**Background**

A builder of loading cells for lathes and parts washers needs a pneumatic two-jaw parallel gripper. It picks small machined parts, some still hot and wet with coolant. The builder buys under a yearly contract open to several bidders. New units must therefore take its existing fingers, mounting plates and sensor kits, and its own fitters do the repairs. The maker is a machine shop working in metal. Its mills hold ten tools each, and assembly is by hand at one bench.

**Goals**

- The jaws move together, equally and in opposite directions, 12.7 mm each, in 0.2 s a stroke.
- Total grip is 445 N at the jaws with 7 bar. Parts of up to 2 kg are held by friction.
- Fingers reach up to 126 mm sideways. Each jaw stands 222 N along the travel at that reach, and separately 445 N across the travel at its face.
- Pressure seals can be changed with hand tools, without taking out any bearing.
- Works cost is under US$220, for a selling price near US$450.

**Constraints**

- 1,000 units a year.
- Closed, without fingers and fittings: at most 110 mm along the travel, 60 mm wide and 45 mm high. At most 650 g.
- Dry filtered air at 3 to 7 bar, through two #10-32 fittings on top.
- Surroundings of -20 to 120 °C, with chips and coolant.
- Host plates have a raised pad, 50 mm along the travel. Below: four #10-32 screws on 17.78 x 25.4 mm and two 3/16 inch dowels 38.1 mm apart. Side mounting: two #10-32 screws 38.1 mm apart and two 3/16 inch dowels 19.05 mm apart.
- Fingers bolt to faces square to the travel: #10-32 screws 21 mm left and right of centre and 11.43 mm above and below it, with 3/16 inch dowels 12.7 mm left and right.
- Sensor kit: two #4-40 bracket screws 36 mm apart along the travel, and two #4-40 target screws 6.35 mm apart on a jaw.

The designer's answer:

**What a 126 mm finger asks**

The grip itself is modest: 222 N on each jaw. At 126 mm reach it makes 222 x 0.126 = 28 N m, and that moment sizes the guides. Holding 2 kg is easier. With a friction coefficient of 0.15, two faces at 222 N carry 67 N, against a weight of 20 N.

**Two pistons in one bore**

One piston could drive one jaw and pull the other through a linkage. It would need 444 N on its rod side, so a bore of at least 29.5 mm before any seal friction. That fits the 45 mm height, but half of every grip would then load the linkage. I put two double-acting pistons back to back in one bore, each screwed to its own jaw. The linkage then carries only the difference between them.

I estimate seal drag at 40 N a jaw, so each piston must give 262 N. A 7/8 inch bore gives 239 N on the rod side and fails. A 15/16 inch bore (23.81 mm) with a 7.75 mm rod has 398 mm², which gives 279 N closing. Opening uses the full 445 mm² and gives 312 N. The jaw gets 239 N and 272 N.

This stack sets the body's half length: 0.9 mm to the piston, 5.2 head, 12.7 stroke, 1 pad and 8.8 cap make 28.6 mm.

**Shafts that cross the whole body**

Jaws sliding in T-slots on top would share 110 mm. Less both strokes, each gets a slide of 42 mm, whose load centres lie only some 28 mm apart, and the slots lie open to chips. Instead each jaw sits at an end of the body on two round shafts. These run right through the body and into clearance holes in the other jaw. Each jaw takes one diagonal of a 35.56 x 22.86 mm pattern, and the bushing centres lie 46 mm apart.

Each shaft carries 14 N m. At 9.5 mm diameter that is 14,000 / 84 = 167 MPa, which hardened 420 stainless takes easily. Stiffness decides the size. With the jaws open, the fingertip moves about 0.8 mm from shaft bending. A 1/4 inch shaft has a fifth of the stiffness, and the tip would move about 4 mm.

The jaw holds each shaft 12.5 mm deep with 0.005 mm of play. The rack shaft has the shorter round contact, 9.6 mm, and its peak pressure is about 95 MPa. Aluminium 6061-T6 carries that. Steel jaws would add about 300 g and break the mass limit.

**Plain bushings, and what they cost in grip**

Ball bushings would lose less grip. For 3/8 inch shafts they are 22 mm long. Two of them, plus the 36.5 mm that the rack teeth sweep, need an 81 mm body. With jaws and gaps the unit is then about 120 mm long, over the limit, and eight ball bushings weigh on the price. I use eight oil-filled sintered bronze sleeves, 6.35 mm long. The finger's moment puts 304 N on each, or 5 MPa.

The cost is friction. With a coefficient of 0.1 and a 126 mm finger, 239 N falls to 239 / (1 + 0.1 x 4 x 126 / 92) = 154 N. A third of the grip is gone.

**Tying the jaws together**

One shaft of each jaw has rack teeth, with a pinion between them. A pinion under the top face would have to clear the cylinder, and with its axle and cap would reach 25 mm above the axis. Half of 45 mm is 22.5. In the narrow side it fits between the upper and lower shaft.

It has 22 teeth of module 0.7. The even number lets both rack shafts be the same part. If a part is held by one jaw alone, up to 312 N crosses the teeth: 2.4 N m at 7.7 mm radius. Over 5.3 mm of shared tooth width the contact stress is about 920 MPa, so the rack is hardened stainless and the pinion case-hardened 16MnCr5. The two racks together push the axle with 624 N, so it is held at both ends, in the body and in the pinion's cap. A needle bearing carries the pinion.

**Stops, seals and air**

Rubber pads 1 mm thick on the rods end both strokes. The closing pads also keep the jaws off the wipers, whose rims stand 0.3 mm out of the body. Heat and coolant call for FKM in every seal and pad.

The shafts guide the pistons, so at nominal fits head and rod touch only their seals, with 0.2 and 0.125 mm of radial room. The bore is stepped 26, 25.2, 24.6 and 23.81 mm. Each O-ring passes the ring groove or air feed loose, and a 20 degree lead-in then squeezes it.

The middle port opens the jaws. The other closes them, through a gallery to both rod chambers. At 64 mm/s each 2 mm feed passes 25 cm³/s, or 8 m/s. No hose or cable moves with the jaws.

**Cut from bar, ten tools at a time**

At 1,000 a year a casting die would add cost and still leave every bore to machine. Body and jaws are milled from 6061-T6 bar; pistons and caps are turned from it. One jaw design serves both ends, turned over. The body's cylinder and shaft ways are drilled from one end and bored from the other, which keeps each set-up within ten tools. Boring them right through in one set-up keeps the bushings in line. The cylinder runs on its own hard-anodised surface, without a liner. Pads and labels are die-cut.

Bushings, wipers, needle bearing, dowel, screws, plugs, retaining rings and O-rings are bought.

**Building and servicing**

Plugs, bushings, the four wipers that the shafts' free ends pass, and the axle go in first. Pistons, caps and retaining rings follow. The other wipers slide over the shafts' screwed ends, so that no rack tooth crosses a lip. The jaws go in with their shafts and take the piston screws. The pinion goes in with the jaws closed, which times the racks, and its cap closes the pocket.

For new cylinder seals, a fitter undoes three screws and draws the jaw off its shafts. The retaining ring, cap and piston then come out past the shafts, which stay in their bushings.

**Check against the brief**

- Stroke: met, 12.7 mm a jaw, tied by the pinion. 0.2 s: to be tested.
- Grip: 478 N at the jaw faces by calculation, with seal drag estimated; to be tested. At 126 mm it is about 308 N.
- 2 kg by friction: met at 7 bar. Even at 126 mm the faces hold 46 N. At 3 bar and 126 mm they hold only about 15 N: missed there. That reach takes (20 / 0.3 x 1.55 + 40) / 39.8 = 3.6 bar before any margin, so a pressure switch in the host's closing line must block the lift below a limit still to be worked out. Before release I ask the buyer whether his air can stay above it for such fingers.
- 222 N at 126 mm: met. The shafts see 167 MPa, and the rack's roots 126 MPa before notch effect, where hardened 420 yields at about 1,300. The seats see 95 MPa, where 6061-T6 yields at 214 even at 150 °C.
- 445 N across: met. With the jaws open the nearer bushings see 404 N each, 6.7 MPa of the 14 that SAE 841 allows.
- Size: met, 96 x 50.8 x 38.2 mm over the label, of 110 x 60 x 45. Mass: met, about 550 g of 650 by estimate.
- Host, finger, sensor and air connections: met in all spacings. Host screws may enter by 5.9 mm below and 7.5 mm at the side, host dowels by 4.6 mm; I have still to ask the buyer whether his are short enough. The jaws lie flush with the body, and the host's raised pad clears them. Fitting studs may be at most 4.5 mm long, and sensor target screws may enter the jaw by 3.5 mm at most.
- Air at 3 bar, and -20 to 120 °C with coolant and chips: to be tested.
- Seal change: met. The cap is 25.1 mm wide, the shafts leave it 32.8 mm, and no bearing comes out.
- Cost: not costed; parts and shop hours must be added up against US$220 before release. Bar stock, plain bushings, the shared jaw design and the unlined cylinder serve it.

Some points stay open. The grip goes when the air fails, and a falling 2 kg part can injure, so the host must fit check valves, with a vent so that no fitter opens a charged cylinder. How long the grip then holds has to be tested. The pads give, so a jaw can run past its end, by an estimated 0.4 mm with throttled air and 0.7 mm without. At 0.7 mm a closing jaw meets the wiper rims, so the host has to throttle the air. With the guides at the loose end of their fits and a 126 mm finger, a piston head can lean on the bore while it grips. Tighter guide fits or a smaller head must cure that, and are still to be worked out. The lip outside each cap's retaining ring is 1.3 mm, short of the standard's 1.8, but sees only about 3 MPa of shear, where 6061-T6 yields at some 160. That ring's groove lies 1.2 mm from the wiper seats and 0.9 mm from the gallery's threads, and under the axle's seat 0.9 mm is left to the cylinder, where 7 bar makes about 3 MPa. That seat is drilled only 0.3 mm past the axle, since 0.5 mm would leave a wall of 0.7 mm. The check valves, their vent and the pressure switch belong in the host's air lines, so the gripper's instructions must ask for them and the model lacks them.

design.py (build123d, millimetres) builds the pieces and their assembly, and ends with product, the parts list, where each made piece names the folder of its shop programs. Its other words: bodies: what moves as one, the first standing still; joins: how the copies of a body hold; joints: a tree, each at 0 in the pose drawn; flexible: thin and springy; stops: copies that meet at the end of a range; couples: gears, screws, belts and cables; order: each copy with the way it comes from, and how far; show: about six seconds of the product at work; stands: false if it is held, hung or bolted down; mounted: what a wall, door or bench holds; yearly: how many are made in a year; spec: the ratings, loads, sizes and flows of such a product; drives: what moves each axis; tools: tool points with their payload.

FILE: design.py
"""Pneumatic wide-body parallel gripper: two opposed pistons, four guide shafts, jaws tied by rack and pinion."""
import math
from collections import namedtuple

from build123d import *

INCH = 25.4

# Unified threads (ASME B1.1) and O-rings (bore, cord)
Thread = namedtuple("Thread", "name major pitch drill")
NO_10 = Thread("10-32", 0.190 * INCH, INCH / 32, 4.0)
NO_8 = Thread("8-32", 0.164 * INCH, INCH / 32, 3.4)
NO_6 = Thread("6-32", 0.138 * INCH, INCH / 32, 2.7)
NO_4 = Thread("4-40", 0.112 * INCH, INCH / 40, 2.2)
Seal = namedtuple("Seal", "bore cord")
PISTON_SEAL = Seal(20.35, 1.78)  # AS568-019
CAP_SEAL = Seal(21.95, 1.78)  # AS568-020
ROD_SEAL = Seal(7.65, 1.78)  # AS568-011
PINION_SEAL = Seal(15, 1)
GLAND_W, GLAND_DEPTH, SLIDING_GLAND_DEPTH = 2.3, 1.45, 1.57  # for a cord of 1.78; sliding seals are squeezed 11% only
THIN_GLAND_W, THIN_GLAND_DEPTH = 1.2, 0.85  # for a cord of 1

# Holes: length of the full thread or the reamed part, depth drilled, and the diameter of the chamfered mouth
Tapped = namedtuple("Tapped", "thread full drilled mouth")
Reamed = namedtuple("Reamed", "d drill depth drilled mouth")
TAP_LEAD = 1.5  # pitches by which a bottoming tap runs past the full thread
DRILL_ANGLE, LEAD_ANGLE = 118, 30  # a drill's point; lead-in on shafts and for press fits
SEAL_LEAD_ANGLE, SEAL_LEAD_R = 20, 1  # ISO 3601-2 lead-in of a bore that squeezes an O-ring, and the radius where it runs in
EDGE, MOUTH = 0.2, 0.3  # broken edges; chamfer at a seat's mouth

# Envelope
WIDTH, HEIGHT = 2 * INCH, 1.5 * INCH
BODY_L, JAW_T = 2.25 * INCH, 18.4
PAD_T = 1  # shock pads of 90 Shore A on the rods end both strokes and set the closed gap
STROKE = 0.5 * INCH  # of each jaw
JAW_Y = BODY_L / 2 + PAD_T

# Guide shafts: each jaw carries one diagonal pair
SHAFT_X, SHAFT_Z = 0.7 * INCH, 0.45 * INCH
SHAFT_D, SHAFT_L, SHAFT_CHAMFER = 3 / 8 * INCH - 0.03, 88.5, 0.4
SHAFT_CENTRE_D, SHAFT_CENTRE_ANGLE = 2.2, 120  # shallow centre in the free end
SHAFT_HOLE = Tapped(NO_10, 7.3, 10, 5)
TANG_D, TANG_L, TANG_FLAT = 8.6, 1.8, 3.3  # the rack shaft's one flat, from its axis, squares the teeth to the pinion
# SAE 841 sleeves at their largest size as sold, in the press fit of ASTM B438. This closes their bores, so the bushings are
# sized last, each pair in line, to 3/8 inch +0.01 on the arbor that presses them in
BUSH_D, BUSH_BORE, BUSH_L, BUSH_PRESS = 0.439 * INCH, 0.376 * INCH, INCH / 4, 0.07
SHAFT_WAY_D = BUSH_D - BUSH_PRESS  # one H7 bore right through holds both bushings in line
# Brass-cased wipers sit in the body's ends, outside the bushings; their rims show in the gap
WIPER_RIM_D, WIPER_CASE_T = 13.6, 0.3
WIPER_SEAT_D, WIPER_L, WIPER_PRESS = INCH / 2, 3 / 32 * INCH, 0.09
WIPER_D, WIPER_FACE_D, WIPER_HEEL_D, WIPER_HEEL_L = WIPER_SEAT_D + WIPER_PRESS, 11, 10.2, 0.8
WIPER_LIP_D, WIPER_LIP_T = 9.3, 0.3

# Cylinder. The shafts guide the piston: head and rod touch only their seals, even when the finger's full moment
# swings the head by 0.17 and the rod by 0.1
BORE_D, ROD_BORE_D = 15 / 16 * INCH, 8
PISTON_D, PISTON_T, PISTON_L, PISTON_GROOVE_AT = BORE_D - 0.4, 5.2, 31.7, 2.8
ROD_D, ROD_PAD_D, PAD_GRIP = ROD_BORE_D - 0.25, 15, 0.25
ROD_TANG_D, ROD_TANG_L, ROD_FLAT = 7.2, 2.8, 2.9  # the tang and its flats pass inside the rod seals, and a cone opens these
ROD_HOLE = Tapped(NO_8, 8.3, 12, 4.4)
CAP_SEAT_D, CAP_SEAT_DEPTH = 25.2, 7
RELIEF_D, RELIEF_DEPTH = 24.6, 8.8  # the feed opens here, clear of the piston's seal, whose lead-in lies beyond
CAP_D, CAP_FLANGE_T, CAP_SEAL_AT = CAP_SEAT_D - 0.08, 4.3, 1.95  # the seal lies between its lead-in and the feed
CAP_NOSE_D, CAP_BOSS_D, CAP_LAND = 19, 15, 1.3  # air reaches the piston round the nose
# DIN 472 ring 26 x 1.2: its bore is wider than the cap's seal, which passes the groove's edges without touching
RING_BORE_D, RING_GROOVE_D, RING_GROOVE_W, RING_LIP = 26, 27.2, 1.3, 1.3
RING_T, RING_WIDE, RING_NARROW, RING_GAP = 1.2, 2.8, 1.5, 6.4
RING_LUG_D, RING_LUG_R, RING_EYE_D, RING_LUG_ANGLE = 3.6, 11.6, 2, 26

# Rack and pinion, in the right narrow side
MODULE, TEETH, PRESSURE_ANGLE, BACKLASH = 0.7, 22, 20, 0.07
PITCH_R, TOOTH_PITCH, ROOT_R = MODULE * TEETH / 2, math.pi * MODULE, 0.3 * MODULE
PINION_D, PINION_W = MODULE * (TEETH + 2), INCH / 4
# The rack runs on past both stops, so that no tooth meets the round shaft when the pads give, and it ends short of the bushings
RACK_GAPS, RACK_LINE = 11, SHAFT_Z - PITCH_R  # the pitch line lies deep in the shaft, where the teeth are wide
RACK_TOP, RACK_TOP_L = RACK_LINE + MODULE, (RACK_GAPS - 1) * TOOTH_PITCH
NEEDLE_D, NEEDLE_PRESS, NEEDLE_PLAY = 11 / 32 * INCH, 0.02, 0.03  # drawn cup B-34: its housing has the nominal size, and the cup is larger
AXLE_D, AXLE_L, AXLE_IN = 3 / 16 * INCH, 7 / 16 * INCH, 2.2  # ASME B18.8.2 dowel
AXLE_SEAT = Reamed(AXLE_D - 0.02, 4.5, AXLE_IN, 2.5, 5.1)
POCKET_D, POCKET_DEPTH = 17.1, 10.1
LID_PLAY = 0.01  # in the pocket and on the axle: the cap carries the axle's outer end
LID_D, LID_T, LID_EDGE, LID_BOSS_D, LID_BOSS_H = POCKET_D - LID_PLAY, 2.4, 0.15, 13.5, 1
LID_SEAL_AT = 1.35  # between its lead-in and where the shaft ways break into the pocket
LID_HUB_D, LID_HUB_FOOT_D, LID_HUB_H = 12, 14, 0.1  # the hub meets the pinion before the rim can reach the shafts
LID_HOLE = Reamed(AXLE_D + LID_PLAY, 4.5, 2.5, 2.8, 5.1)
LID_RING_BORE_D, LID_GROOVE_D, LID_GROOVE_W, LID_LIP = 11 / 16 * INCH, 18.2, 0.56, 0.65  # light spiral ring; its bore is wider than the seal
LID_RING_T, LID_RING_W, LID_RING_GAP = 0.46, 1.4, 3.5

# Air: #10-32 ports for fittings with studs to 4.5; the middle one opens the jaws, the other closes them through a gallery to both rod chambers
CLOSE_PORT = Tapped(NO_10, 4.8, 7.2, 5.3)
OPEN_PORT = CLOSE_PORT._replace(drilled=8)  # into the cylinder, between the pistons' seals
PORT_X, PORT_Y = 8.1, 21.3
FEED_D, FEED_DEPTH = 2, 13
GALLERY_Z = 14.1
CROSS_HOLE = Tapped(NO_6, 4, 7, 3.9)
GALLERY = Tapped(NO_6._replace(drill=2.8), 3.5, BODY_L / 2 + 0.5, 3.9)  # drilled from both ends and plugged
PLUG_L, PLUG_SUNK, PLUG_SLOT_W, PLUG_SLOT_DEPTH, PLUG_SLOT_ANGLE = INCH / 8, 0.05, 0.6, 0.9, -35

# Sensor kit: a shallow seat for the brackets, and holes for the target in the jaw
LEDGE_X, LEDGE_DEPTH, LEDGE_CHAMFER = -4.4, 0.4, 0.3
SENSOR_HOLE, SENSOR_POINTS = Tapped(NO_4, 4.5, 6.5, 3.1), [(-9, 13.8), (-9, -22.2)]
TARGET_HOLE, TARGET_X, TARGET_PITCH = Tapped(NO_4, 3.5, 5.5, 3.6), -22.4, INCH / 4  # they run out into a shaft's way: 3.5 of screw at most

# Mounting, by the underside or the left side, on a pad that clears the jaws: #10-32 screws and 3/16 slip-fit dowels
MOUNT_HOLE, SIDE_HOLE = Tapped(NO_10, 5.9, 8.3, 5.3), Tapped(NO_10, 7.5, 10, 5.3)
MOUNT_DOWEL = Reamed(3 / 16 * INCH + 0.02, 4.5, 4.6, 5.2, 5.1)
MOUNT_X, MOUNT_Y, MOUNT_DOWEL_Y = 0.35 * INCH, 0.5 * INCH, 0.75 * INCH
SIDE_MOUNT_Y, SIDE_DOWEL_Y = 0.75 * INCH, 3 / 8 * INCH

# Jaw: finger pattern of four #10-32 holes and two 3/16 slip-fit dowel holes
FINGER_HOLE, FINGER_X = Tapped(NO_10, 9.5, 12, 5.3), 21
FINGER_DOWEL, FINGER_DOWEL_X = MOUNT_DOWEL._replace(depth=8, drilled=9), 0.5 * INCH
PASS_D = 10.3  # the other jaw's shafts pass here
# The two seats carry the finger's whole moment: a transition fit, drawn home by the screws and still removable
SEAT_PLAY, SEAT_DEPTH = 0.005, 12.5
SEAT_D = SHAFT_D + SEAT_PLAY
# Keys: diameter, then the flats from the axis. The rod has room in its key, so that its seals centre it
SHAFT_KEY, SHAFT_KEY_DEPTH = (9.4, TANG_FLAT + SEAT_PLAY), 1.6
ROD_KEY, ROD_KEY_DEPTH, ROD_KEY_LEAD = (8, ROD_FLAT + 0.15, -ROD_FLAT - 0.15), 3, 1
KEY_R = 1.6

# Screws: head, hexagon socket, and the counterbored hole in the jaw
Screw = namedtuple("Screw", "thread length head_d head_h key socket hole cbore_d cbore_depth")
SHAFT_SCREW = Screw(NO_10, 3 / 8 * INCH, 7.9, 2.5, 3 / 32 * INCH, 1.8, 5.1, 9, 3)  # ASME B18.3 low head
ROD_SCREW = Screw(NO_8, INCH / 2, 6.9, 4.2, 9 / 64 * INCH, 2.2, 4.5, 8, 10.4)  # ASME B18.3

# Labels, blank: width, length, corner radius
FILM_T = 0.1
TYPE_LABEL, TYPE_LABEL_AT = (16.5, 33.5, 3), (13.7, 1)
JAW_LABEL, JAW_LABEL_Y = (39.5, 16, 0.8), 9.9

# Places that follow from the sizes
SHAFT_Y = JAW_Y + SEAT_DEPTH  # the screwed end
ROD_Y = JAW_Y + ROD_KEY_DEPTH
PISTON_Y = ROD_Y - PISTON_L
CAP_Y = PISTON_Y + PISTON_T + STROKE + PAD_T
CAP_L = BODY_L / 2 - CAP_Y  # the boss lies flush, and takes the closing pad
CAP_NOSE_L = BODY_L / 2 - RING_LIP - RING_T - CAP_FLANGE_T - CAP_Y  # the air holds the cap against its ring
PISTON_GROOVE_D = BORE_D - 2 * SLIDING_GLAND_DEPTH
CAP_GROOVE_D, CAP_GROOVE_AT = CAP_SEAT_D - 2 * GLAND_DEPTH, CAP_NOSE_L + CAP_SEAL_AT
ROD_GROOVE_D, ROD_GROOVES_AT = ROD_D + 2 * SLIDING_GLAND_DEPTH, (CAP_LAND + GLAND_W / 2, CAP_L - CAP_LAND - GLAND_W / 2)
LID_SEAL_GROOVE_D = POCKET_D - 2 * THIN_GLAND_DEPTH
RACK_MIDDLE = SHAFT_Y + STROKE / 2  # from the screwed end: at half stroke it lies at the pinion
RACK_FIRST = RACK_MIDDLE - (RACK_GAPS - 1) / 2 * TOOTH_PITCH
FLOOR_X, LID_X = WIDTH / 2 - POCKET_DEPTH, WIDTH / 2 - LID_LIP - LID_RING_T - LID_T
PINION_X = (FLOOR_X + LID_X - LID_HUB_H - PINION_W) / 2  # in the middle of its end float
DRILL_POINT = 0.5 / math.tan(math.radians(DRILL_ANGLE / 2))  # times the diameter
LEAD, SEAL_LEAD = (1 / math.tan(math.radians(angle)) for angle in (LEAD_ANGLE, SEAL_LEAD_ANGLE))  # length of a lead-in, times its width
# The seals' lead-ins: from this diameter to that one, beginning at this depth
CAP_LEAD, PISTON_LEAD = (RING_BORE_D, CAP_SEAT_D, RING_LIP + RING_GROOVE_W), (RELIEF_D, BORE_D, RELIEF_DEPTH)
LID_LEAD = (LID_RING_BORE_D, POCKET_D, LID_LIP + LID_GROOVE_W)

# The body's faces and the patterns on them
TOP, BOTTOM = (Plane((0, 0, s * HEIGHT / 2), (1, 0, 0), (0, 0, s)) for s in (1, -1))
NEAR, FAR = (Plane((0, s * BODY_L / 2, 0), (1, 0, 0), (0, s, 0)) for s in (-1, 1))
LEFT, RIGHT = (Plane((s * WIDTH / 2, 0, 0), (0, 1, 0), (s, 0, 0)) for s in (-1, 1))
SHAFT_POINTS = [(-SHAFT_X, -SHAFT_Z), (SHAFT_X, -SHAFT_Z), (SHAFT_X, SHAFT_Z), (-SHAFT_X, SHAFT_Z)]
MOUNT_POINTS = [(-MOUNT_X, -MOUNT_Y), (MOUNT_X, -MOUNT_Y), (MOUNT_X, MOUNT_Y), (-MOUNT_X, MOUNT_Y)]
MOUNT_DOWEL_POINTS = [(0, -MOUNT_DOWEL_Y), (0, MOUNT_DOWEL_Y)]
SIDE_POINTS, SIDE_DOWEL_POINTS = ([(-y, 0), (y, 0)] for y in (SIDE_MOUNT_Y, SIDE_DOWEL_Y))
OPEN_POINT, CLOSE_POINT, PLUG_POINT = (0, 0), (PORT_X, PORT_Y), (PORT_X, -PORT_Y)
NEAR_GALLERY, FAR_GALLERY = (PORT_X, GALLERY_Z), (PORT_X, -GALLERY_Z)

# The jaw's faces and the patterns on them
JAW_BACK = Plane((0, 0, 0), (1, 0, 0), (0, 1, 0))
JAW_FACE = Plane((0, -JAW_T, 0), (1, 0, 0), (0, -1, 0))
JAW_TOP = Plane((0, -JAW_T / 2, HEIGHT / 2), (1, 0, 0), (0, 0, 1))
RISING, FALLING = SHAFT_POINTS[::2], SHAFT_POINTS[1::2]  # the diagonals, which change places from face to back
RACK_SEAT, PLAIN_SEAT = FALLING
FINGER_POINTS = [(-FINGER_X, 0), (0, -SHAFT_Z), (FINGER_X, 0), (0, SHAFT_Z)]
FINGER_DOWEL_POINTS = [(-FINGER_DOWEL_X, 0), (FINGER_DOWEL_X, 0)]
TARGET_POINTS = [(TARGET_X, 0), (TARGET_X, TARGET_PITCH)]


def half_section(rows, rounded=()):
    """Half the section of a round shape about Z, from rows of (diameter, z). The rounded ones are where a seal's lead-in runs in."""
    with BuildSketch(Plane.XZ) as section:
        Polygon(*[(d / 2, z) for d, z in rows], align=None)
        for d, z in rounded:
            fillet(section.vertices().sort_by_distance((d / 2, z))[0], SEAL_LEAD_R)
    return section.sketch


def bore(face, points, rows, rounded=()):
    """Cuts a stepped hole, given as rows of (diameter, depth), at each point of a face."""
    closed = [(0, 0), *rows] + ([(0, rows[-1][1])] if rows[-1][0] else [])
    with BuildPart(mode=Mode.PRIVATE) as cutter:
        revolve(half_section([(d, -depth) for d, depth in closed], [(d, -depth) for d, depth in rounded]), Axis.Z)
    with Locations(face), Locations(*points):
        add(cutter.part, mode=Mode.SUBTRACT)


def mouth(d, width, slope=1, at=0):
    return [(d + 2 * width, at), (d, at + width * slope)]


def seal_lead(wide, narrow, at):
    return mouth(narrow, (wide - narrow) / 2, SEAL_LEAD, at)


def drilled(d, depth):
    return [(d, depth), (0, depth + DRILL_POINT * d)]


def tap_depth(hole):
    return hole.full + TAP_LEAD * hole.thread.pitch


def tapped(hole, slope=1):
    d, core, depth = hole.thread.major, hole.thread.drill, tap_depth(hole)
    return [*mouth(d, (hole.mouth - d) / 2, slope), (d, depth), (core, depth), *drilled(core, hole.drilled)]


def reamed(hole, flat=False):
    floor = [(hole.drill, hole.drilled)] if flat else drilled(hole.drill, hole.drilled)
    return [*mouth(hole.d, (hole.mouth - hole.d) / 2), (hole.d, hole.depth), (hole.drill, hole.depth), *floor]


def groove(d, floor_d, middle, width):
    """Rows of a groove in a round face of diameter d."""
    return [(d, middle - width / 2), (floor_d, middle - width / 2), (floor_d, middle + width / 2), (d, middle + width / 2)]


def key_outline(d, *flats):
    """A round pocket with a flat at each of these heights."""
    with BuildSketch() as key:
        Circle(d / 2)
        with Locations(*[(0, y + math.copysign(d / 2, y)) for y in flats]):
            Rectangle(2 * d, d, mode=Mode.SUBTRACT)
        fillet([v for v in key.vertices() if abs(v.Y) > d / 4], KEY_R)
    return key.sketch


def make_body():
    cap_lead, piston_lead, lid_lead = (seal_lead(*sizes) for sizes in (CAP_LEAD, PISTON_LEAD, LID_LEAD))
    with BuildPart() as body:
        Box(WIDTH, BODY_L, HEIGHT)
        with Locations(TOP), Locations((LEDGE_X, 0)):
            Box(WIDTH, 2 * BODY_L, 2 * LEDGE_DEPTH, align=(Align.MAX, Align.CENTER, Align.CENTER), mode=Mode.SUBTRACT)
        chamfer([e for e in body.edges() if abs(e.center().X - LEDGE_X) > EDGE], EDGE)
        with BuildSketch(Plane.XZ), Locations((LEDGE_X, HEIGHT / 2)):
            Polygon((0, -LEDGE_CHAMFER), (LEDGE_CHAMFER, 0), (0, 0), align=None)
        extrude(amount=BODY_L, both=True, mode=Mode.SUBTRACT)
        # Pocket for the pinion and its cap, with the ring's bore and groove, the seal's lead-in and the axle's seat
        bore(RIGHT, [(0, 0)], [
            *mouth(LID_RING_BORE_D, EDGE), *groove(LID_RING_BORE_D, LID_GROOVE_D, LID_LIP + LID_GROOVE_W / 2, LID_GROOVE_W)[:-1],
            *lid_lead, (POCKET_D, POCKET_DEPTH)], rounded=[lid_lead[-1]])
        bore(RIGHT.offset(-POCKET_DEPTH), [(0, 0)], reamed(AXLE_SEAT, flat=True))
        # Cylinder and shaft ways run right through
        bore(NEAR, [(0, 0)], [(BORE_D, 0), (BORE_D, BODY_L)])
        bore(NEAR, SHAFT_POINTS, [(SHAFT_WAY_D, 0), (SHAFT_WAY_D, BODY_L)])
        for end, gallery in ((NEAR, NEAR_GALLERY), (FAR, FAR_GALLERY)):
            # The ring's bore and groove, the cap's seat behind its lead-in, the relief for the feed, and the piston's lead-in
            bore(end, [(0, 0)], [
                *mouth(RING_BORE_D, MOUTH, LEAD), *groove(RING_BORE_D, RING_GROOVE_D, RING_LIP + RING_GROOVE_W / 2, RING_GROOVE_W)[:-1],
                *cap_lead, (CAP_SEAT_D, CAP_SEAT_DEPTH), (RELIEF_D, CAP_SEAT_DEPTH), *piston_lead, (BORE_D, BODY_L / 2)],
                rounded=[cap_lead[-1], piston_lead[-1]])
            # Wiper seats; the bushings are pressed flush with their floors
            bore(end, SHAFT_POINTS, [*mouth(WIPER_SEAT_D, MOUTH, LEAD), (WIPER_SEAT_D, WIPER_L), *mouth(SHAFT_WAY_D, MOUTH, LEAD, WIPER_L)])
            bore(end, [gallery], tapped(GALLERY, LEAD))
        # Ports and their feeds into the cylinder
        bore(TOP, [OPEN_POINT], tapped(OPEN_PORT))
        bore(TOP, [CLOSE_POINT], tapped(CLOSE_PORT))
        bore(TOP, [PLUG_POINT], tapped(CROSS_HOLE))
        bore(TOP, [CLOSE_POINT, PLUG_POINT], [(FEED_D, 0), *drilled(FEED_D, FEED_DEPTH)])
        bore(TOP.offset(-LEDGE_DEPTH), SENSOR_POINTS, tapped(SENSOR_HOLE))
        # Mounting patterns
        for face, hole, screws, dowels in ((BOTTOM, MOUNT_HOLE, MOUNT_POINTS, MOUNT_DOWEL_POINTS), (LEFT, SIDE_HOLE, SIDE_POINTS, SIDE_DOWEL_POINTS)):
            bore(face, screws, tapped(hole))
            bore(face, dowels, reamed(MOUNT_DOWEL, flat=True))
    return body.part


def make_jaw():
    with BuildPart() as jaw:
        Box(WIDTH, JAW_T, HEIGHT, align=(Align.CENTER, Align.MAX, Align.CENTER))
        chamfer(jaw.edges(), EDGE)
        # Key for the piston rod, with its lead-in
        extrude(JAW_BACK * key_outline(*ROD_KEY), -ROD_KEY_DEPTH, mode=Mode.SUBTRACT)
        chamfer(jaw.faces().sort_by(Axis.Y)[-1].inner_wires()[0].edges(), ROD_KEY_LEAD)
        # Shaft seats; only the rack shaft goes home in the keyed one, and only with its teeth toward the pinion
        for point, depth in ((PLAIN_SEAT, SEAT_DEPTH), (RACK_SEAT, SEAT_DEPTH - SHAFT_KEY_DEPTH)):
            bore(JAW_BACK, [point], [*mouth(SEAT_D, MOUTH), (SEAT_D, depth)])
        extrude(JAW_BACK.offset(-SEAT_DEPTH) * Pos(*RACK_SEAT) * key_outline(*SHAFT_KEY), SHAFT_KEY_DEPTH, mode=Mode.SUBTRACT)
        for screw, points in ((SHAFT_SCREW, RISING), (ROD_SCREW, [(0, 0)])):
            bore(JAW_FACE, points, [(screw.cbore_d, 0), (screw.cbore_d, screw.cbore_depth), (screw.hole, screw.cbore_depth), (screw.hole, JAW_T)])
        # Ways for the other jaw's shafts
        bore(JAW_FACE, FALLING, [(PASS_D, 0), (PASS_D, JAW_T - MOUTH), (PASS_D + 2 * MOUTH, JAW_T)])
        bore(JAW_FACE, FINGER_POINTS, tapped(FINGER_HOLE))
        bore(JAW_FACE, FINGER_DOWEL_POINTS, reamed(FINGER_DOWEL))
        bore(JAW_TOP, TARGET_POINTS, tapped(TARGET_HOLE))
    return jaw.part


def shaft_rows(tang):
    """From the screwed end. Cones at both ends lead the wipers on."""
    if tang:
        end = [(TANG_D - 2 * EDGE, 0), (TANG_D, EDGE), (TANG_D, TANG_L), (SHAFT_D, TANG_L + (SHAFT_D - TANG_D) / 2 * LEAD)]
    else:
        end = [(SHAFT_D - 2 * SHAFT_CHAMFER, 0), (SHAFT_D, SHAFT_CHAMFER * LEAD)]
    centre = SHAFT_CENTRE_D / 2 / math.tan(math.radians(SHAFT_CENTRE_ANGLE / 2))
    return [(0, 0), *end, (SHAFT_D, SHAFT_L - SHAFT_CHAMFER * LEAD), (SHAFT_D - 2 * SHAFT_CHAMFER, SHAFT_L), (SHAFT_CENTRE_D, SHAFT_L), (0, SHAFT_L - centre)]


def make_plain_shaft():
    with BuildPart() as shaft:
        revolve(half_section(shaft_rows(tang=False)), Axis.Z)
        bore(Plane.XY.reverse(), [(0, 0)], tapped(SHAFT_HOLE))
    return shaft.part


def make_rack_shaft():
    """The teeth and the flat face +Y."""
    lean = math.tan(math.radians(PRESSURE_ANGLE))
    low, high = -1.25 * MODULE, 2 * MODULE
    root, top = (TOOTH_PITCH / 4 + height * lean for height in (low, high))
    with BuildSketch() as gap:
        Polygon((low, -root), (high, -top), (high, top), (low, root), align=None)
        fillet(gap.vertices().sort_by(Axis.X)[:2], ROOT_R)
    with BuildPart() as shaft:
        revolve(half_section(shaft_rows(tang=True)), Axis.Z)
        bore(Plane.XY.reverse(), [(0, 0)], tapped(SHAFT_HOLE))
        with BuildSketch(Plane.YZ):
            # The flat with its lead-in, the tops of the teeth, and the gaps
            Polygon((TANG_FLAT - MOUTH, 0), (SHAFT_D, 0), (SHAFT_D, TANG_L), (TANG_FLAT, TANG_L), (TANG_FLAT, MOUTH * LEAD), align=None)
            with Locations((RACK_TOP, RACK_MIDDLE)):
                Rectangle(MODULE, RACK_TOP_L, align=(Align.MIN, Align.CENTER))
            with Locations(*[(RACK_LINE, RACK_FIRST + k * TOOTH_PITCH) for k in range(RACK_GAPS)]):
                add(gap.sketch)
        extrude(amount=SHAFT_D, both=True, mode=Mode.SUBTRACT)
    return shaft.part


def piston_rows():
    neck = PISTON_L - ROD_TANG_L
    return [(0, 0), (PISTON_D - 2 * MOUTH, 0), (PISTON_D, MOUTH), *groove(PISTON_D, PISTON_GROOVE_D, PISTON_GROOVE_AT, GLAND_W),
            (PISTON_D, PISTON_T - MOUTH), (PISTON_D - 2 * MOUTH, PISTON_T), (ROD_D, PISTON_T), (ROD_D, neck - (ROD_D - ROD_TANG_D) / 2 * LEAD),
            (ROD_TANG_D, neck), (ROD_TANG_D, PISTON_L - EDGE), (ROD_TANG_D - 2 * EDGE, PISTON_L), (0, PISTON_L)]


def make_piston():
    with BuildPart() as piston:
        revolve(half_section(piston_rows()), Axis.Z)
        bore(Plane.XY.offset(PISTON_L), [(0, 0)], tapped(ROD_HOLE))
        # Two flats take the screw's torque
        with Locations((0, 0, PISTON_L)), GridLocations(0, 2 * ROD_FLAT + ROD_D, 1, 2):
            Box(2 * ROD_D, ROD_D, 2 * ROD_TANG_L, mode=Mode.SUBTRACT)
    return piston.part


def cap_rows():
    shoulder = CAP_NOSE_L + CAP_FLANGE_T
    return [(0, 0), (CAP_NOSE_D - 2 * MOUTH, 0), (CAP_NOSE_D, MOUTH), (CAP_NOSE_D, CAP_NOSE_L), (CAP_D - EDGE, CAP_NOSE_L), (CAP_D, CAP_NOSE_L + EDGE / 2),
            *groove(CAP_D, CAP_GROOVE_D, CAP_GROOVE_AT, GLAND_W), (CAP_D, shoulder - EDGE / 2), (CAP_D - EDGE, shoulder), (CAP_BOSS_D, shoulder),
            (CAP_BOSS_D, CAP_L - MOUTH), (CAP_BOSS_D - 2 * MOUTH, CAP_L), (0, CAP_L)]


def make_cylinder_cap():
    with BuildPart() as cap:
        revolve(half_section(cap_rows()), Axis.Z)
        # Rod bore with two seal grooves
        bore(Plane.XY.reverse(), [(0, 0)], [
            *mouth(ROD_BORE_D, MOUTH), *[row for at in ROD_GROOVES_AT for row in groove(ROD_BORE_D, ROD_GROOVE_D, at, GLAND_W)],
            (ROD_BORE_D, CAP_L - MOUTH), (ROD_BORE_D + 2 * MOUTH, CAP_L)])
    return cap.part


def make_pinion():
    """A tooth gap lies on +X."""
    alpha = math.radians(PRESSURE_ANGLE)
    base, root, tip = PITCH_R * math.cos(alpha), PITCH_R - 1.25 * MODULE, PINION_D / 2

    def flank(r, side):
        roll = math.acos(min(base / r, 1))
        angle = (TOOTH_PITCH / 2 + BACKLASH) / (2 * PITCH_R) + math.tan(roll) - roll - math.tan(alpha) + alpha
        return r * math.cos(angle), side * r * math.sin(angle)

    radii = [base + (tip + EDGE - base) * (k / 5) ** 1.5 for k in range(6)]
    with BuildSketch() as gap:
        with BuildLine():
            for side in (1, -1):
                Spline(*[flank(r, side) for r in radii])
            Polyline(flank(base, 1), flank(root, 1), flank(root, -1), flank(base, -1))
            Line(flank(radii[-1], 1), flank(radii[-1], -1))
        make_face()
        fillet(gap.vertices().sort_by(Axis.X)[:2], ROOT_R)
    with BuildPart() as pinion:
        with BuildSketch():
            Circle(tip)
            with PolarLocations(0, TEETH):
                add(gap.sketch, mode=Mode.SUBTRACT)
        extrude(amount=PINION_W)
        bore(Plane.XY.offset(PINION_W), [(0, 0)], [*mouth(NEEDLE_D, MOUTH), (NEEDLE_D, PINION_W)])
    return pinion.part


def pinion_cap_rows():
    """The rim's inner face lies on z = 0."""
    top = LID_T + LID_BOSS_H
    return [(0, -LID_HUB_H), (LID_HUB_D, -LID_HUB_H), (LID_HUB_FOOT_D, 0), (LID_D - 2 * LID_EDGE, 0), (LID_D, LID_EDGE),
            *groove(LID_D, LID_SEAL_GROOVE_D, LID_SEAL_AT, THIN_GLAND_W),
            (LID_D, LID_T), (LID_BOSS_D, LID_T), (LID_BOSS_D, top - EDGE), (LID_BOSS_D - 2 * EDGE, top), (0, top)]


def make_pinion_cap():
    with BuildPart() as cap:
        revolve(half_section(pinion_cap_rows()), Axis.Z)
        bore(Plane.XY.offset(-LID_HUB_H).reverse(), [(0, 0)], reamed(LID_HOLE, flat=True))
    return cap.part


def sleeve(outside, inside, length, edge=0):
    with BuildPart() as ring:
        with BuildSketch():
            Circle(outside / 2)
            Circle(inside / 2, mode=Mode.SUBTRACT)
        extrude(amount=length)
        if edge:
            chamfer(ring.edges().filter_by(GeomType.CIRCLE), edge)
    return ring.part


def make_rod_pad():
    return sleeve(ROD_PAD_D, ROD_D - PAD_GRIP, PAD_T)


def label(width, length, corner):
    with BuildPart() as film:
        with BuildSketch():
            RectangleRounded(width, length, corner)
        extrude(amount=FILM_T)
    return film.part


def make_type_label():
    return label(*TYPE_LABEL)


def make_jaw_label():
    return label(*JAW_LABEL)


# Bought parts
def make_bushing():
    return sleeve(BUSH_D, BUSH_BORE, BUSH_L, EDGE)


def make_shaft_seal_case():
    """The wiper's cup; its rim bears on z = 0."""
    inside = WIPER_D - 2 * WIPER_CASE_T
    with BuildPart() as case:
        revolve(half_section([(WIPER_FACE_D, -WIPER_CASE_T), (WIPER_RIM_D, -WIPER_CASE_T), (WIPER_RIM_D, 0), (WIPER_D, 0), (WIPER_D, WIPER_L - EDGE),
                              (WIPER_D - EDGE, WIPER_L), (inside, WIPER_L), (inside, 0), (WIPER_FACE_D, 0)]), Axis.Z)
    return case.part


def make_shaft_seal():
    """The wiper's rubber, bonded in its cup. The lip leans outward, and is drawn at its free size."""
    inside, root = WIPER_D - 2 * WIPER_CASE_T, WIPER_L - WIPER_HEEL_L
    with BuildPart() as lip:
        revolve(half_section([(WIPER_FACE_D, 0), (inside, 0), (inside, WIPER_L), (WIPER_HEEL_D, WIPER_L), (WIPER_LIP_D, 0),
                              (WIPER_LIP_D + 2 * WIPER_LIP_T, 0), (WIPER_HEEL_D + WIPER_LIP_T, root), (WIPER_FACE_D, root)]), Axis.Z)
    return lip.part


def make_needle_bearing():
    return sleeve(NEEDLE_D + NEEDLE_PRESS, AXLE_D + NEEDLE_PLAY, PINION_W, EDGE)


def make_pinion_axle():
    with BuildPart() as pin:
        Cylinder(AXLE_D / 2, AXLE_L, align=(Align.CENTER, Align.CENTER, Align.MIN))
        chamfer(pin.edges().filter_by(GeomType.CIRCLE), EDGE)
    return pin.part


def make_seal(seal):
    # At its free size; the groove stretches and flattens it
    with BuildPart() as ring:
        Torus((seal.bore + seal.cord) / 2, seal.cord / 2)
    return ring.part


def make_cap_ring():
    with BuildPart() as ring:
        with BuildSketch():
            Circle(RING_GROOVE_D / 2)
            with Locations(((RING_WIDE - RING_NARROW) / 2, 0)):
                Circle((RING_GROOVE_D - RING_WIDE - RING_NARROW) / 2, mode=Mode.SUBTRACT)
            Rectangle(RING_GROOVE_D, RING_GAP, align=(Align.MIN, Align.CENTER), mode=Mode.SUBTRACT)
            with PolarLocations(RING_LUG_R, 2, -RING_LUG_ANGLE, 2 * RING_LUG_ANGLE, endpoint=True):
                Circle(RING_LUG_D / 2)
                Circle(RING_EYE_D / 2, mode=Mode.SUBTRACT)
        extrude(amount=RING_T)
    return ring.part


def make_pinion_ring():
    with BuildPart() as ring:
        add(sleeve(LID_GROOVE_D, LID_GROOVE_D - 2 * LID_RING_W, LID_RING_T))
        Box(LID_GROOVE_D, LID_RING_GAP, 4 * LID_RING_T, align=(Align.MIN, Align.CENTER, Align.CENTER), mode=Mode.SUBTRACT)
    return ring.part


def make_screw(screw):
    d, tip = screw.thread.major, screw.thread.pitch / 2
    with BuildPart() as part:
        revolve(half_section([(0, -screw.length), (d - 2 * tip, -screw.length), (d, tip - screw.length), (d, 0), (screw.head_d, 0),
                              (screw.head_d, screw.head_h - EDGE / 2), (screw.head_d - EDGE, screw.head_h), (0, screw.head_h)]), Axis.Z)
        with BuildSketch(Plane.XY.offset(screw.head_h)):
            RegularPolygon(screw.key / 2, 6, major_radius=False)
        extrude(amount=-screw.socket, mode=Mode.SUBTRACT)
    return part.part


def make_plug():
    with BuildPart() as plug:
        Cylinder(NO_6.major / 2, PLUG_L, align=(Align.CENTER, Align.CENTER, Align.MAX))
        chamfer(plug.edges().filter_by(GeomType.CIRCLE), MOUTH)
        Box(2 * NO_6.major, PLUG_SLOT_W, 2 * PLUG_SLOT_DEPTH, mode=Mode.SUBTRACT)
    return plug.part


if __name__ == "__main__":
    centre = Pos(0, 0, HEIGHT / 2)
    sides = [centre, centre * Rot(180, 0, 0)]  # jaw B's half is jaw A's, turned over about the pinion's axis

    def outward(y, point=(0, 0)):
        """On both halves: y from the middle, with Z toward the jaw."""
        return [side * Pos(point[0], -y, point[1]) * Rot(90, 0, 0) for side in sides]

    def inward(y, point=(0, 0)):
        return [place * Rot(180, 0, 0) for place in outward(y, point)]

    def in_pocket(x):
        return centre * Pos(x, 0, 0) * Location(Plane.YZ)

    plain_point, rack_point = RISING
    pinion_turn = 90 - math.degrees((RACK_FIRST - SHAFT_Y + TOOTH_PITCH / 2) / PITCH_R)  # a rack tooth meets a gap
    plug_places = [centre * Location(face.offset(-PLUG_SUNK)) * Pos(*point) * Rot(0, 0, PLUG_SLOT_ANGLE)
                   for face, point in ((TOP, PLUG_POINT), (NEAR, NEAR_GALLERY), (FAR, FAR_GALLERY))]

    jaw, rack_shaft, plain_shaft, piston, cap = make_jaw(), make_rack_shaft(), make_plain_shaft(), make_piston(), make_cylinder_cap()
    bushing, rod_pad, cap_ring, plug = make_bushing(), make_rod_pad(), make_cap_ring(), make_plug()
    shaft_seal, shaft_seal_case = make_shaft_seal(), make_shaft_seal_case()
    piston_seal, cap_seal, rod_seal = (make_seal(seal) for seal in (PISTON_SEAL, CAP_SEAL, ROD_SEAL))
    shaft_screw, rod_screw = make_screw(SHAFT_SCREW), make_screw(ROD_SCREW)

    assembly = Compound(children=[
        centre * make_body(),  # Body-1
        *[side * Pos(0, -JAW_Y, 0) * jaw for side in sides],  # Jaw
        *[place * rack_shaft for place in inward(SHAFT_Y, rack_point)],  # Rack shaft
        *[place * plain_shaft for place in inward(SHAFT_Y, plain_point)],  # Plain shaft
        *[place * shaft_screw for point in RISING for place in outward(JAW_Y + JAW_T - SHAFT_SCREW.cbore_depth, point)],  # Shaft screw
        *[place * bushing for point in SHAFT_POINTS for place in inward(BODY_L / 2 - WIPER_L, point)],  # Bushing
        *[place * shaft_seal for point in SHAFT_POINTS for place in inward(BODY_L / 2, point)],  # Shaft seal
        *[place * shaft_seal_case for point in SHAFT_POINTS for place in inward(BODY_L / 2, point)],  # Shaft seal case
        *[place * piston for place in outward(PISTON_Y)],  # Piston
        *[place * piston_seal for place in outward(PISTON_Y + PISTON_GROOVE_AT)],  # Piston seal
        *[place * rod_pad for y in (PISTON_Y + PISTON_T, JAW_Y - PAD_T) for place in outward(y)],  # Rod pad
        *[place * rod_screw for place in outward(JAW_Y + JAW_T - ROD_SCREW.cbore_depth)],  # Piston screw
        *[place * cap for place in outward(CAP_Y)],  # Cylinder cap
        *[place * cap_seal for place in outward(CAP_Y + CAP_GROOVE_AT)],  # Cap seal
        *[place * rod_seal for at in ROD_GROOVES_AT for place in outward(CAP_Y + at)],  # Rod seal
        *[place * cap_ring for place in inward(BODY_L / 2 - RING_LIP)],  # Cap ring
        in_pocket(FLOOR_X - AXLE_IN) * make_pinion_axle(),  # Pinion axle-1
        in_pocket(PINION_X) * Rot(0, 0, pinion_turn) * make_pinion(),  # Pinion-1
        in_pocket(PINION_X) * make_needle_bearing(),  # Needle bearing-1
        in_pocket(LID_X) * make_pinion_cap(),  # Pinion cap-1
        in_pocket(LID_X + LID_SEAL_AT) * make_seal(PINION_SEAL),  # Pinion cap seal-1
        in_pocket(LID_X + LID_T) * make_pinion_ring(),  # Pinion cap ring-1
        *[place * plug for place in plug_places],  # Plug
        Pos(*TYPE_LABEL_AT, HEIGHT) * make_type_label(),  # Type label-1
        Pos(0, JAW_Y + JAW_LABEL_Y, HEIGHT) * make_jaw_label(),  # Jaw label-1
    ])


def male(thread, length):
    return [{"male": True, "d": thread.major, "pitch": thread.pitch, "from": [0, 0, 0], "to": [0, 0, -length]}]


def o_ring(seal):
    return {"bought": f"ORING {seal.bore:g}x{seal.cord:g}", "material": "rubber FKM", "finish": "black rubber"}


def copies(name, *numbers):
    return [f"{name}-{n}" for n in numbers]


def moving(n):
    """What moves with jaw n."""
    return [f"{name}-{n}" for name in ("Jaw", "Rack shaft", "Plain shaft", "Piston", "Piston seal", "Piston screw")] \
        + copies("Shaft screw", n, n + 2) + copies("Rod pad", n, n + 2)


def wipers(*numbers):
    return copies("Shaft seal", *numbers) + copies("Shaft seal case", *numbers)


def put(names, way, travel):
    return {"put": names, "from": way, "travel": travel}


def cylinder_steps(n, way):
    """The piston is held by its flats and goes in with these level; its three seals keep it so."""
    return [
        {"group": f"piston {n}", "steps": [{"put": [f"Piston-{n}"]}, put([f"Piston seal-{n}"], [-v for v in way], 10), put([f"Rod pad-{n}"], way, 35)]},
        put([f"@piston {n}"], way, 40),
        {"group": f"cap {n}", "steps": [{"put": [f"Cylinder cap-{n}"]}, put([f"Rod seal-{n}"], [-v for v in way], 10),
                                        put([f"Rod seal-{n + 2}"], way, 10), put([f"Cap seal-{n}"], way, 10)]},
        put([f"@cap {n}"], way, 25),
        put([f"Cap ring-{n}"], way, 15),
        put([f"Rod pad-{n + 2}"], way, 10)]


def jaw_steps(n, way):
    """Each shaft takes its near wiper over the screwed end, so that no tooth passes a lip. A forked shim behind the jaw presses these two home."""
    back = [-v for v in way]
    return [
        {"group": f"plain shaft {n}", "steps": [{"put": [f"Plain shaft-{n}"]}, put(wipers(n), way, 20)]},
        {"group": f"rack shaft {n}", "steps": [{"put": [f"Rack shaft-{n}"]}, put(wipers(n + 4), way, 20)]},
        {"group": f"jaw {n}", "steps": [
            {"put": [f"Jaw-{n}"]}, put([f"@plain shaft {n}"], back, 20), put([f"@rack shaft {n}"], back, 20), put(copies("Shaft screw", n, n + 2), way, 20)]},
        put([f"@jaw {n}"], way, 100)]


# Each piston's thrust at 7 bar, and what the greased seals' friction leaves of it at the jaw
BAR, STROKE_SECONDS = 7, 0.2
JAW_RATING, FINGER_L = 222, 126
RING_DRAG, WIPER_DRAG, PRESSURE_DRAG = 0.15, 0.08, 12  # N a mm of O-ring and of wiper lip; N more under full pressure
SEAL_FRICTION = round(math.pi * ((BORE_D + 2 * ROD_D) * RING_DRAG + 4 * SHAFT_D * WIPER_DRAG) + PRESSURE_DRAG)
OPEN_THRUST, CLOSE_THRUST = (round(BAR / 10 * math.pi / 4 * (BORE_D ** 2 - rod ** 2)) for rod in (0, ROD_D))
OPEN_FORCE, GRIP_FORCE = OPEN_THRUST - SEAL_FRICTION, CLOSE_THRUST - SEAL_FRICTION
PINION_RATIO = math.degrees(1 / PITCH_R)  # degrees a mm
AXIS_Z = HEIGHT / 2
WAY_A, WAY_B, WAY_RIGHT, WAY_UP = [0, -1, 0], [0, 1, 0], [1, 0, 0], [0, 0, 1]
HALVES = ((1, WAY_A), (2, WAY_B))
BLACK = "#23272e anodised aluminium"
WIPER = "rod wiper 3/8 x 1/2 x 3/32 inch, FKM lip in a flanged brass case"

product = {
    "name": "Pneumatic wide-body parallel gripper, 3/8 inch shafts, 25.4 mm stroke, FKM seals",
    "yearly": 1000,
    "pieces": {
        "Body": {"folder": "body", "material": "aluminium 6061-T6", "finish": BLACK},
        "Jaw": {"folder": "jaw", "material": "aluminium 6061-T6", "finish": BLACK},
        "Rack shaft": {"folder": "rack_shaft", "material": "stainless steel 420", "finish": "#74716e stainless steel"},
        "Plain shaft": {"folder": "plain_shaft", "material": "stainless steel 420", "finish": "#74716e stainless steel"},
        "Piston": {"folder": "piston", "material": "aluminium 6061-T6", "finish": "grey anodised aluminium"},
        "Cylinder cap": {"folder": "cylinder_cap", "material": "aluminium 6061-T6", "finish": BLACK},
        "Pinion": {"folder": "pinion", "material": "case-hardening steel 16MnCr5", "finish": "steel"},
        "Pinion cap": {"folder": "pinion_cap", "material": "aluminium 6061-T6", "finish": BLACK},
        "Rod pad": {"folder": "rod_pad", "material": "rubber FKM", "finish": "black rubber"},
        "Type label": {"folder": "type_label", "material": "PET", "finish": "#d5dae0 plastic"},
        "Jaw label": {"folder": "jaw_label", "material": "PET", "finish": "#e4e6e8 plastic"},
        "Bushing": {"bought": "sleeve bearing SAE 841, 3/8 x 7/16 x 1/4 inch, impregnated with oil for 150 C", "material": "sintered bronze",
                    "finish": "bronze", "grams": 1.1},
        "Shaft seal": {"bought": WIPER, "material": "rubber FKM", "finish": "black rubber", "grams": 0.12},
        "Shaft seal case": {"bought": WIPER, "material": "brass C260", "finish": "brass", "grams": 0.35},
        "Needle bearing": {"bought": "drawn cup needle bearing B-34, 3/16 x 11/32 x 1/4 inch", "material": "bearing steel 100Cr6", "finish": "steel", "grams": 1.8},
        "Pinion axle": {"bought": "hardened and ground dowel pin 3/16 x 7/16 inch", "material": "bearing steel 100Cr6", "finish": "steel", "grams": 1.5},
        "Shaft screw": {"bought": "low head socket cap screw #10-32 x 3/8 inch", "material": "alloy steel 42CrMo4", "finish": "blackened steel",
                        "grams": 2.0, "threads": male(NO_10, SHAFT_SCREW.length)},
        "Piston screw": {"bought": "socket head cap screw #8-32 x 1/2 inch", "material": "alloy steel 42CrMo4", "finish": "blackened steel",
                         "grams": 2.1, "threads": male(NO_8, ROD_SCREW.length)},
        "Plug": {"bought": "slotted set screw #6-32 x 1/8 inch", "material": "stainless steel 304", "finish": "stainless steel",
                 "grams": 0.2, "threads": male(NO_6, PLUG_L)},
        "Cap ring": {"bought": "internal retaining ring (circlip) DIN 472 26 x 1.2", "material": "spring steel", "finish": "blackened steel",
                     "grams": 1.6, "flexible": True},
        "Pinion cap ring": {"bought": "light internal spiral retaining ring (circlip) for an 11/16 inch bore", "material": "stainless spring steel 301",
                            "finish": "stainless steel", "grams": 0.25, "flexible": True},
        "Piston seal": o_ring(PISTON_SEAL),
        "Cap seal": o_ring(CAP_SEAL),
        "Rod seal": o_ring(ROD_SEAL),
        "Pinion cap seal": o_ring(PINION_SEAL),
    },
    "bodies": {"body": ["Body-1"], "jaw A": moving(1), "jaw B": moving(2) + ["Jaw label-1"], "pinion": ["Pinion-1", "Needle bearing-1"]},
    "joins": [
        *[[name, "Body-1", "press"] for piece in ("Bushing", "Shaft seal case") for name in copies(piece, *range(1, 9))],
        ["Pinion axle-1", "Body-1", "press"],
        ["Needle bearing-1", "Pinion-1", "press"],
        *[[name, "Body-1", "snap"] for name in ("Cap ring-1", "Cap ring-2", "Pinion cap ring-1")],  # squeezed, and let go in their grooves
        # The pads are stretched on and grip by themselves
        *[[name, f"Piston-{n}", "press"] for n in (1, 2) for name in copies("Rod pad", n, n + 2)],
        *[[f"{screw}-{n + skip}", f"{shaft}-{n}", "glue"] for n in (1, 2)
          for screw, skip, shaft in (("Shaft screw", 0, "Plain shaft"), ("Shaft screw", 2, "Rack shaft"), ("Piston screw", 0, "Piston"))],
        *[[name, "Body-1", "glue"] for name in copies("Plug", 1, 2, 3)],
        ["Type label-1", "Body-1", "glue"],
        ["Jaw label-1", "Jaw-2", "glue"],
    ],
    "joints": [
        {"name": "jaw A", "type": "slide", "on": "body", "moves": "jaw A", "at": [0, -JAW_Y, AXIS_Z], "axis": WAY_A, "range": [0, STROKE]},
        {"name": "pinion", "type": "hinge", "on": "body", "moves": "pinion", "at": [SHAFT_X, 0, AXIS_Z], "axis": WAY_RIGHT, "range": [0, STROKE * PINION_RATIO]},
        {"name": "jaw B", "type": "slide", "on": "body", "moves": "jaw B", "at": [0, JAW_Y, AXIS_Z], "axis": WAY_B, "range": [0, STROKE]},
    ],
    "couples": [
        {"follows": "pinion", "drive": "jaw A", "ratio": PINION_RATIO, "between": ["Pinion-1", "Rack shaft-1"]},
        {"follows": "jaw B", "drive": "pinion", "ratio": 1 / PINION_RATIO, "between": ["Rack shaft-2", "Pinion-1"]},
    ],
    "stops": [
        {"joint": "jaw A", "at": 0, "between": ["Rod pad-3", "Cylinder cap-1"]},
        {"joint": "jaw A", "at": STROKE, "between": ["Rod pad-1", "Cylinder cap-1"]},
        {"joint": "jaw B", "at": 0, "between": ["Rod pad-4", "Cylinder cap-2"]},
        {"joint": "jaw B", "at": STROKE, "between": ["Rod pad-2", "Cylinder cap-2"]},
    ],
    # Supply: dry air at 3 to 7 bar from the host's four-way valve, to the two ports. Nothing is electric; sensors are a separate kit.
    # Each jaw has its piston, but one valve works both. Rated is closing, peak is opening; the host's throttles set the speed.
    # The host guards the jaws, which pinch, and its check valves keep the grip if the air fails.
    "drives": [{"joint": f"jaw {name}", "by": ["Body-1", f"Piston-{n}"], "rated": GRIP_FORCE, "peak": OPEN_FORCE, "speed": STROKE / STROKE_SECONDS}
               for n, name in ((1, "A"), (2, "B"))],
    "tools": [{"on": "Jaw-1", "at": [0, -JAW_Y - JAW_T, AXIS_Z], "payload_kg": 2}],
    "order": [
        {"put": ["Body-1"]},
        *[put([f"Plug-{n}"], way, 10) for n, way in enumerate((WAY_UP, WAY_A, WAY_B), 1)],
        *[put(copies("Bushing", *range(n, 9, 2)), way, 20) for n, way in HALVES],
        *[put(wipers(k), way, 10) for n, way in HALVES for k in (n + 2, n + 6)],  # those that the shafts' free ends pass from inside
        put(["Pinion axle-1"], WAY_RIGHT, 20),
        *[step for n, way in HALVES for step in cylinder_steps(n, way)],
        *[step for n, way in HALVES for step in jaw_steps(n, way)],
        *[put([f"Piston screw-{n}"], way, 30) for n, way in HALVES],
        {"group": "pinion", "steps": [{"put": ["Pinion-1"]}, put(["Needle bearing-1"], WAY_RIGHT, 10)]},
        put(["@pinion"], WAY_RIGHT, 20),
        {"group": "pinion cap", "steps": [{"put": ["Pinion cap-1"]}, put(["Pinion cap seal-1"], WAY_RIGHT, 10)]},
        put(["@pinion cap"], WAY_RIGHT, 10),
        put(["Pinion cap ring-1"], WAY_RIGHT, 10),
        put(["Type label-1", "Jaw label-1"], WAY_UP, 10),
    ],
    "show": [
        {"move": {"jaw A": STROKE}, "seconds": 1.5}, {"move": {"jaw A": STROKE}, "seconds": 0.5},
        {"move": {"jaw A": 0}, "seconds": 1.5}, {"move": {"jaw A": 0}, "seconds": 0.5},
        {"move": {"jaw A": STROKE}, "seconds": 0.5}, {"move": {"jaw A": STROKE}, "seconds": 0.5},
        {"move": {"jaw A": 0}, "seconds": 0.5}, {"move": {"jaw A": 0}, "seconds": 0.5},
    ],
    "stands": False,
    "mounted": ["Body-1"],
    "spec": {
        "size": [96, WIDTH, HEIGHT],
        "grams": 540,
        "work": [{"drive": "jaw A", "by": "fluid", "out": "jaw A", "travel": STROKE, "newtons": JAW_RATING, "rated": GRIP_FORCE}],
        "loads": [{"in": "Body-1", "bar": BAR}, {"joint": "jaw A", "newtons": OPEN_THRUST},
                  {"joint": "pinion", "newton_metres": round(OPEN_THRUST * PITCH_R / 1000, 1)},  # a part held by one jaw alone
                  {"on": "Jaw-1", "newtons": JAW_RATING, "way": WAY_A, "at": [FINGER_L, -JAW_Y - JAW_T, AXIS_Z]},
                  {"on": "Jaw-1", "newtons": 445, "way": WAY_RIGHT, "at": [0, -JAW_Y - JAW_T, AXIS_Z]}],
        "flows": [
            {"of": "air", "bar": BAR, "in": [*OPEN_POINT, HEIGHT - 1], "out": [0, 0, AXIS_Z], "bore": 1},
            *[{"of": "air", "bar": BAR, "in": [*CLOSE_POINT, HEIGHT - 1], "out": [0, s * (CAP_Y - 3), AXIS_Z + 8], "bore": 1} for s in (1, -1)],
        ],
    },
}
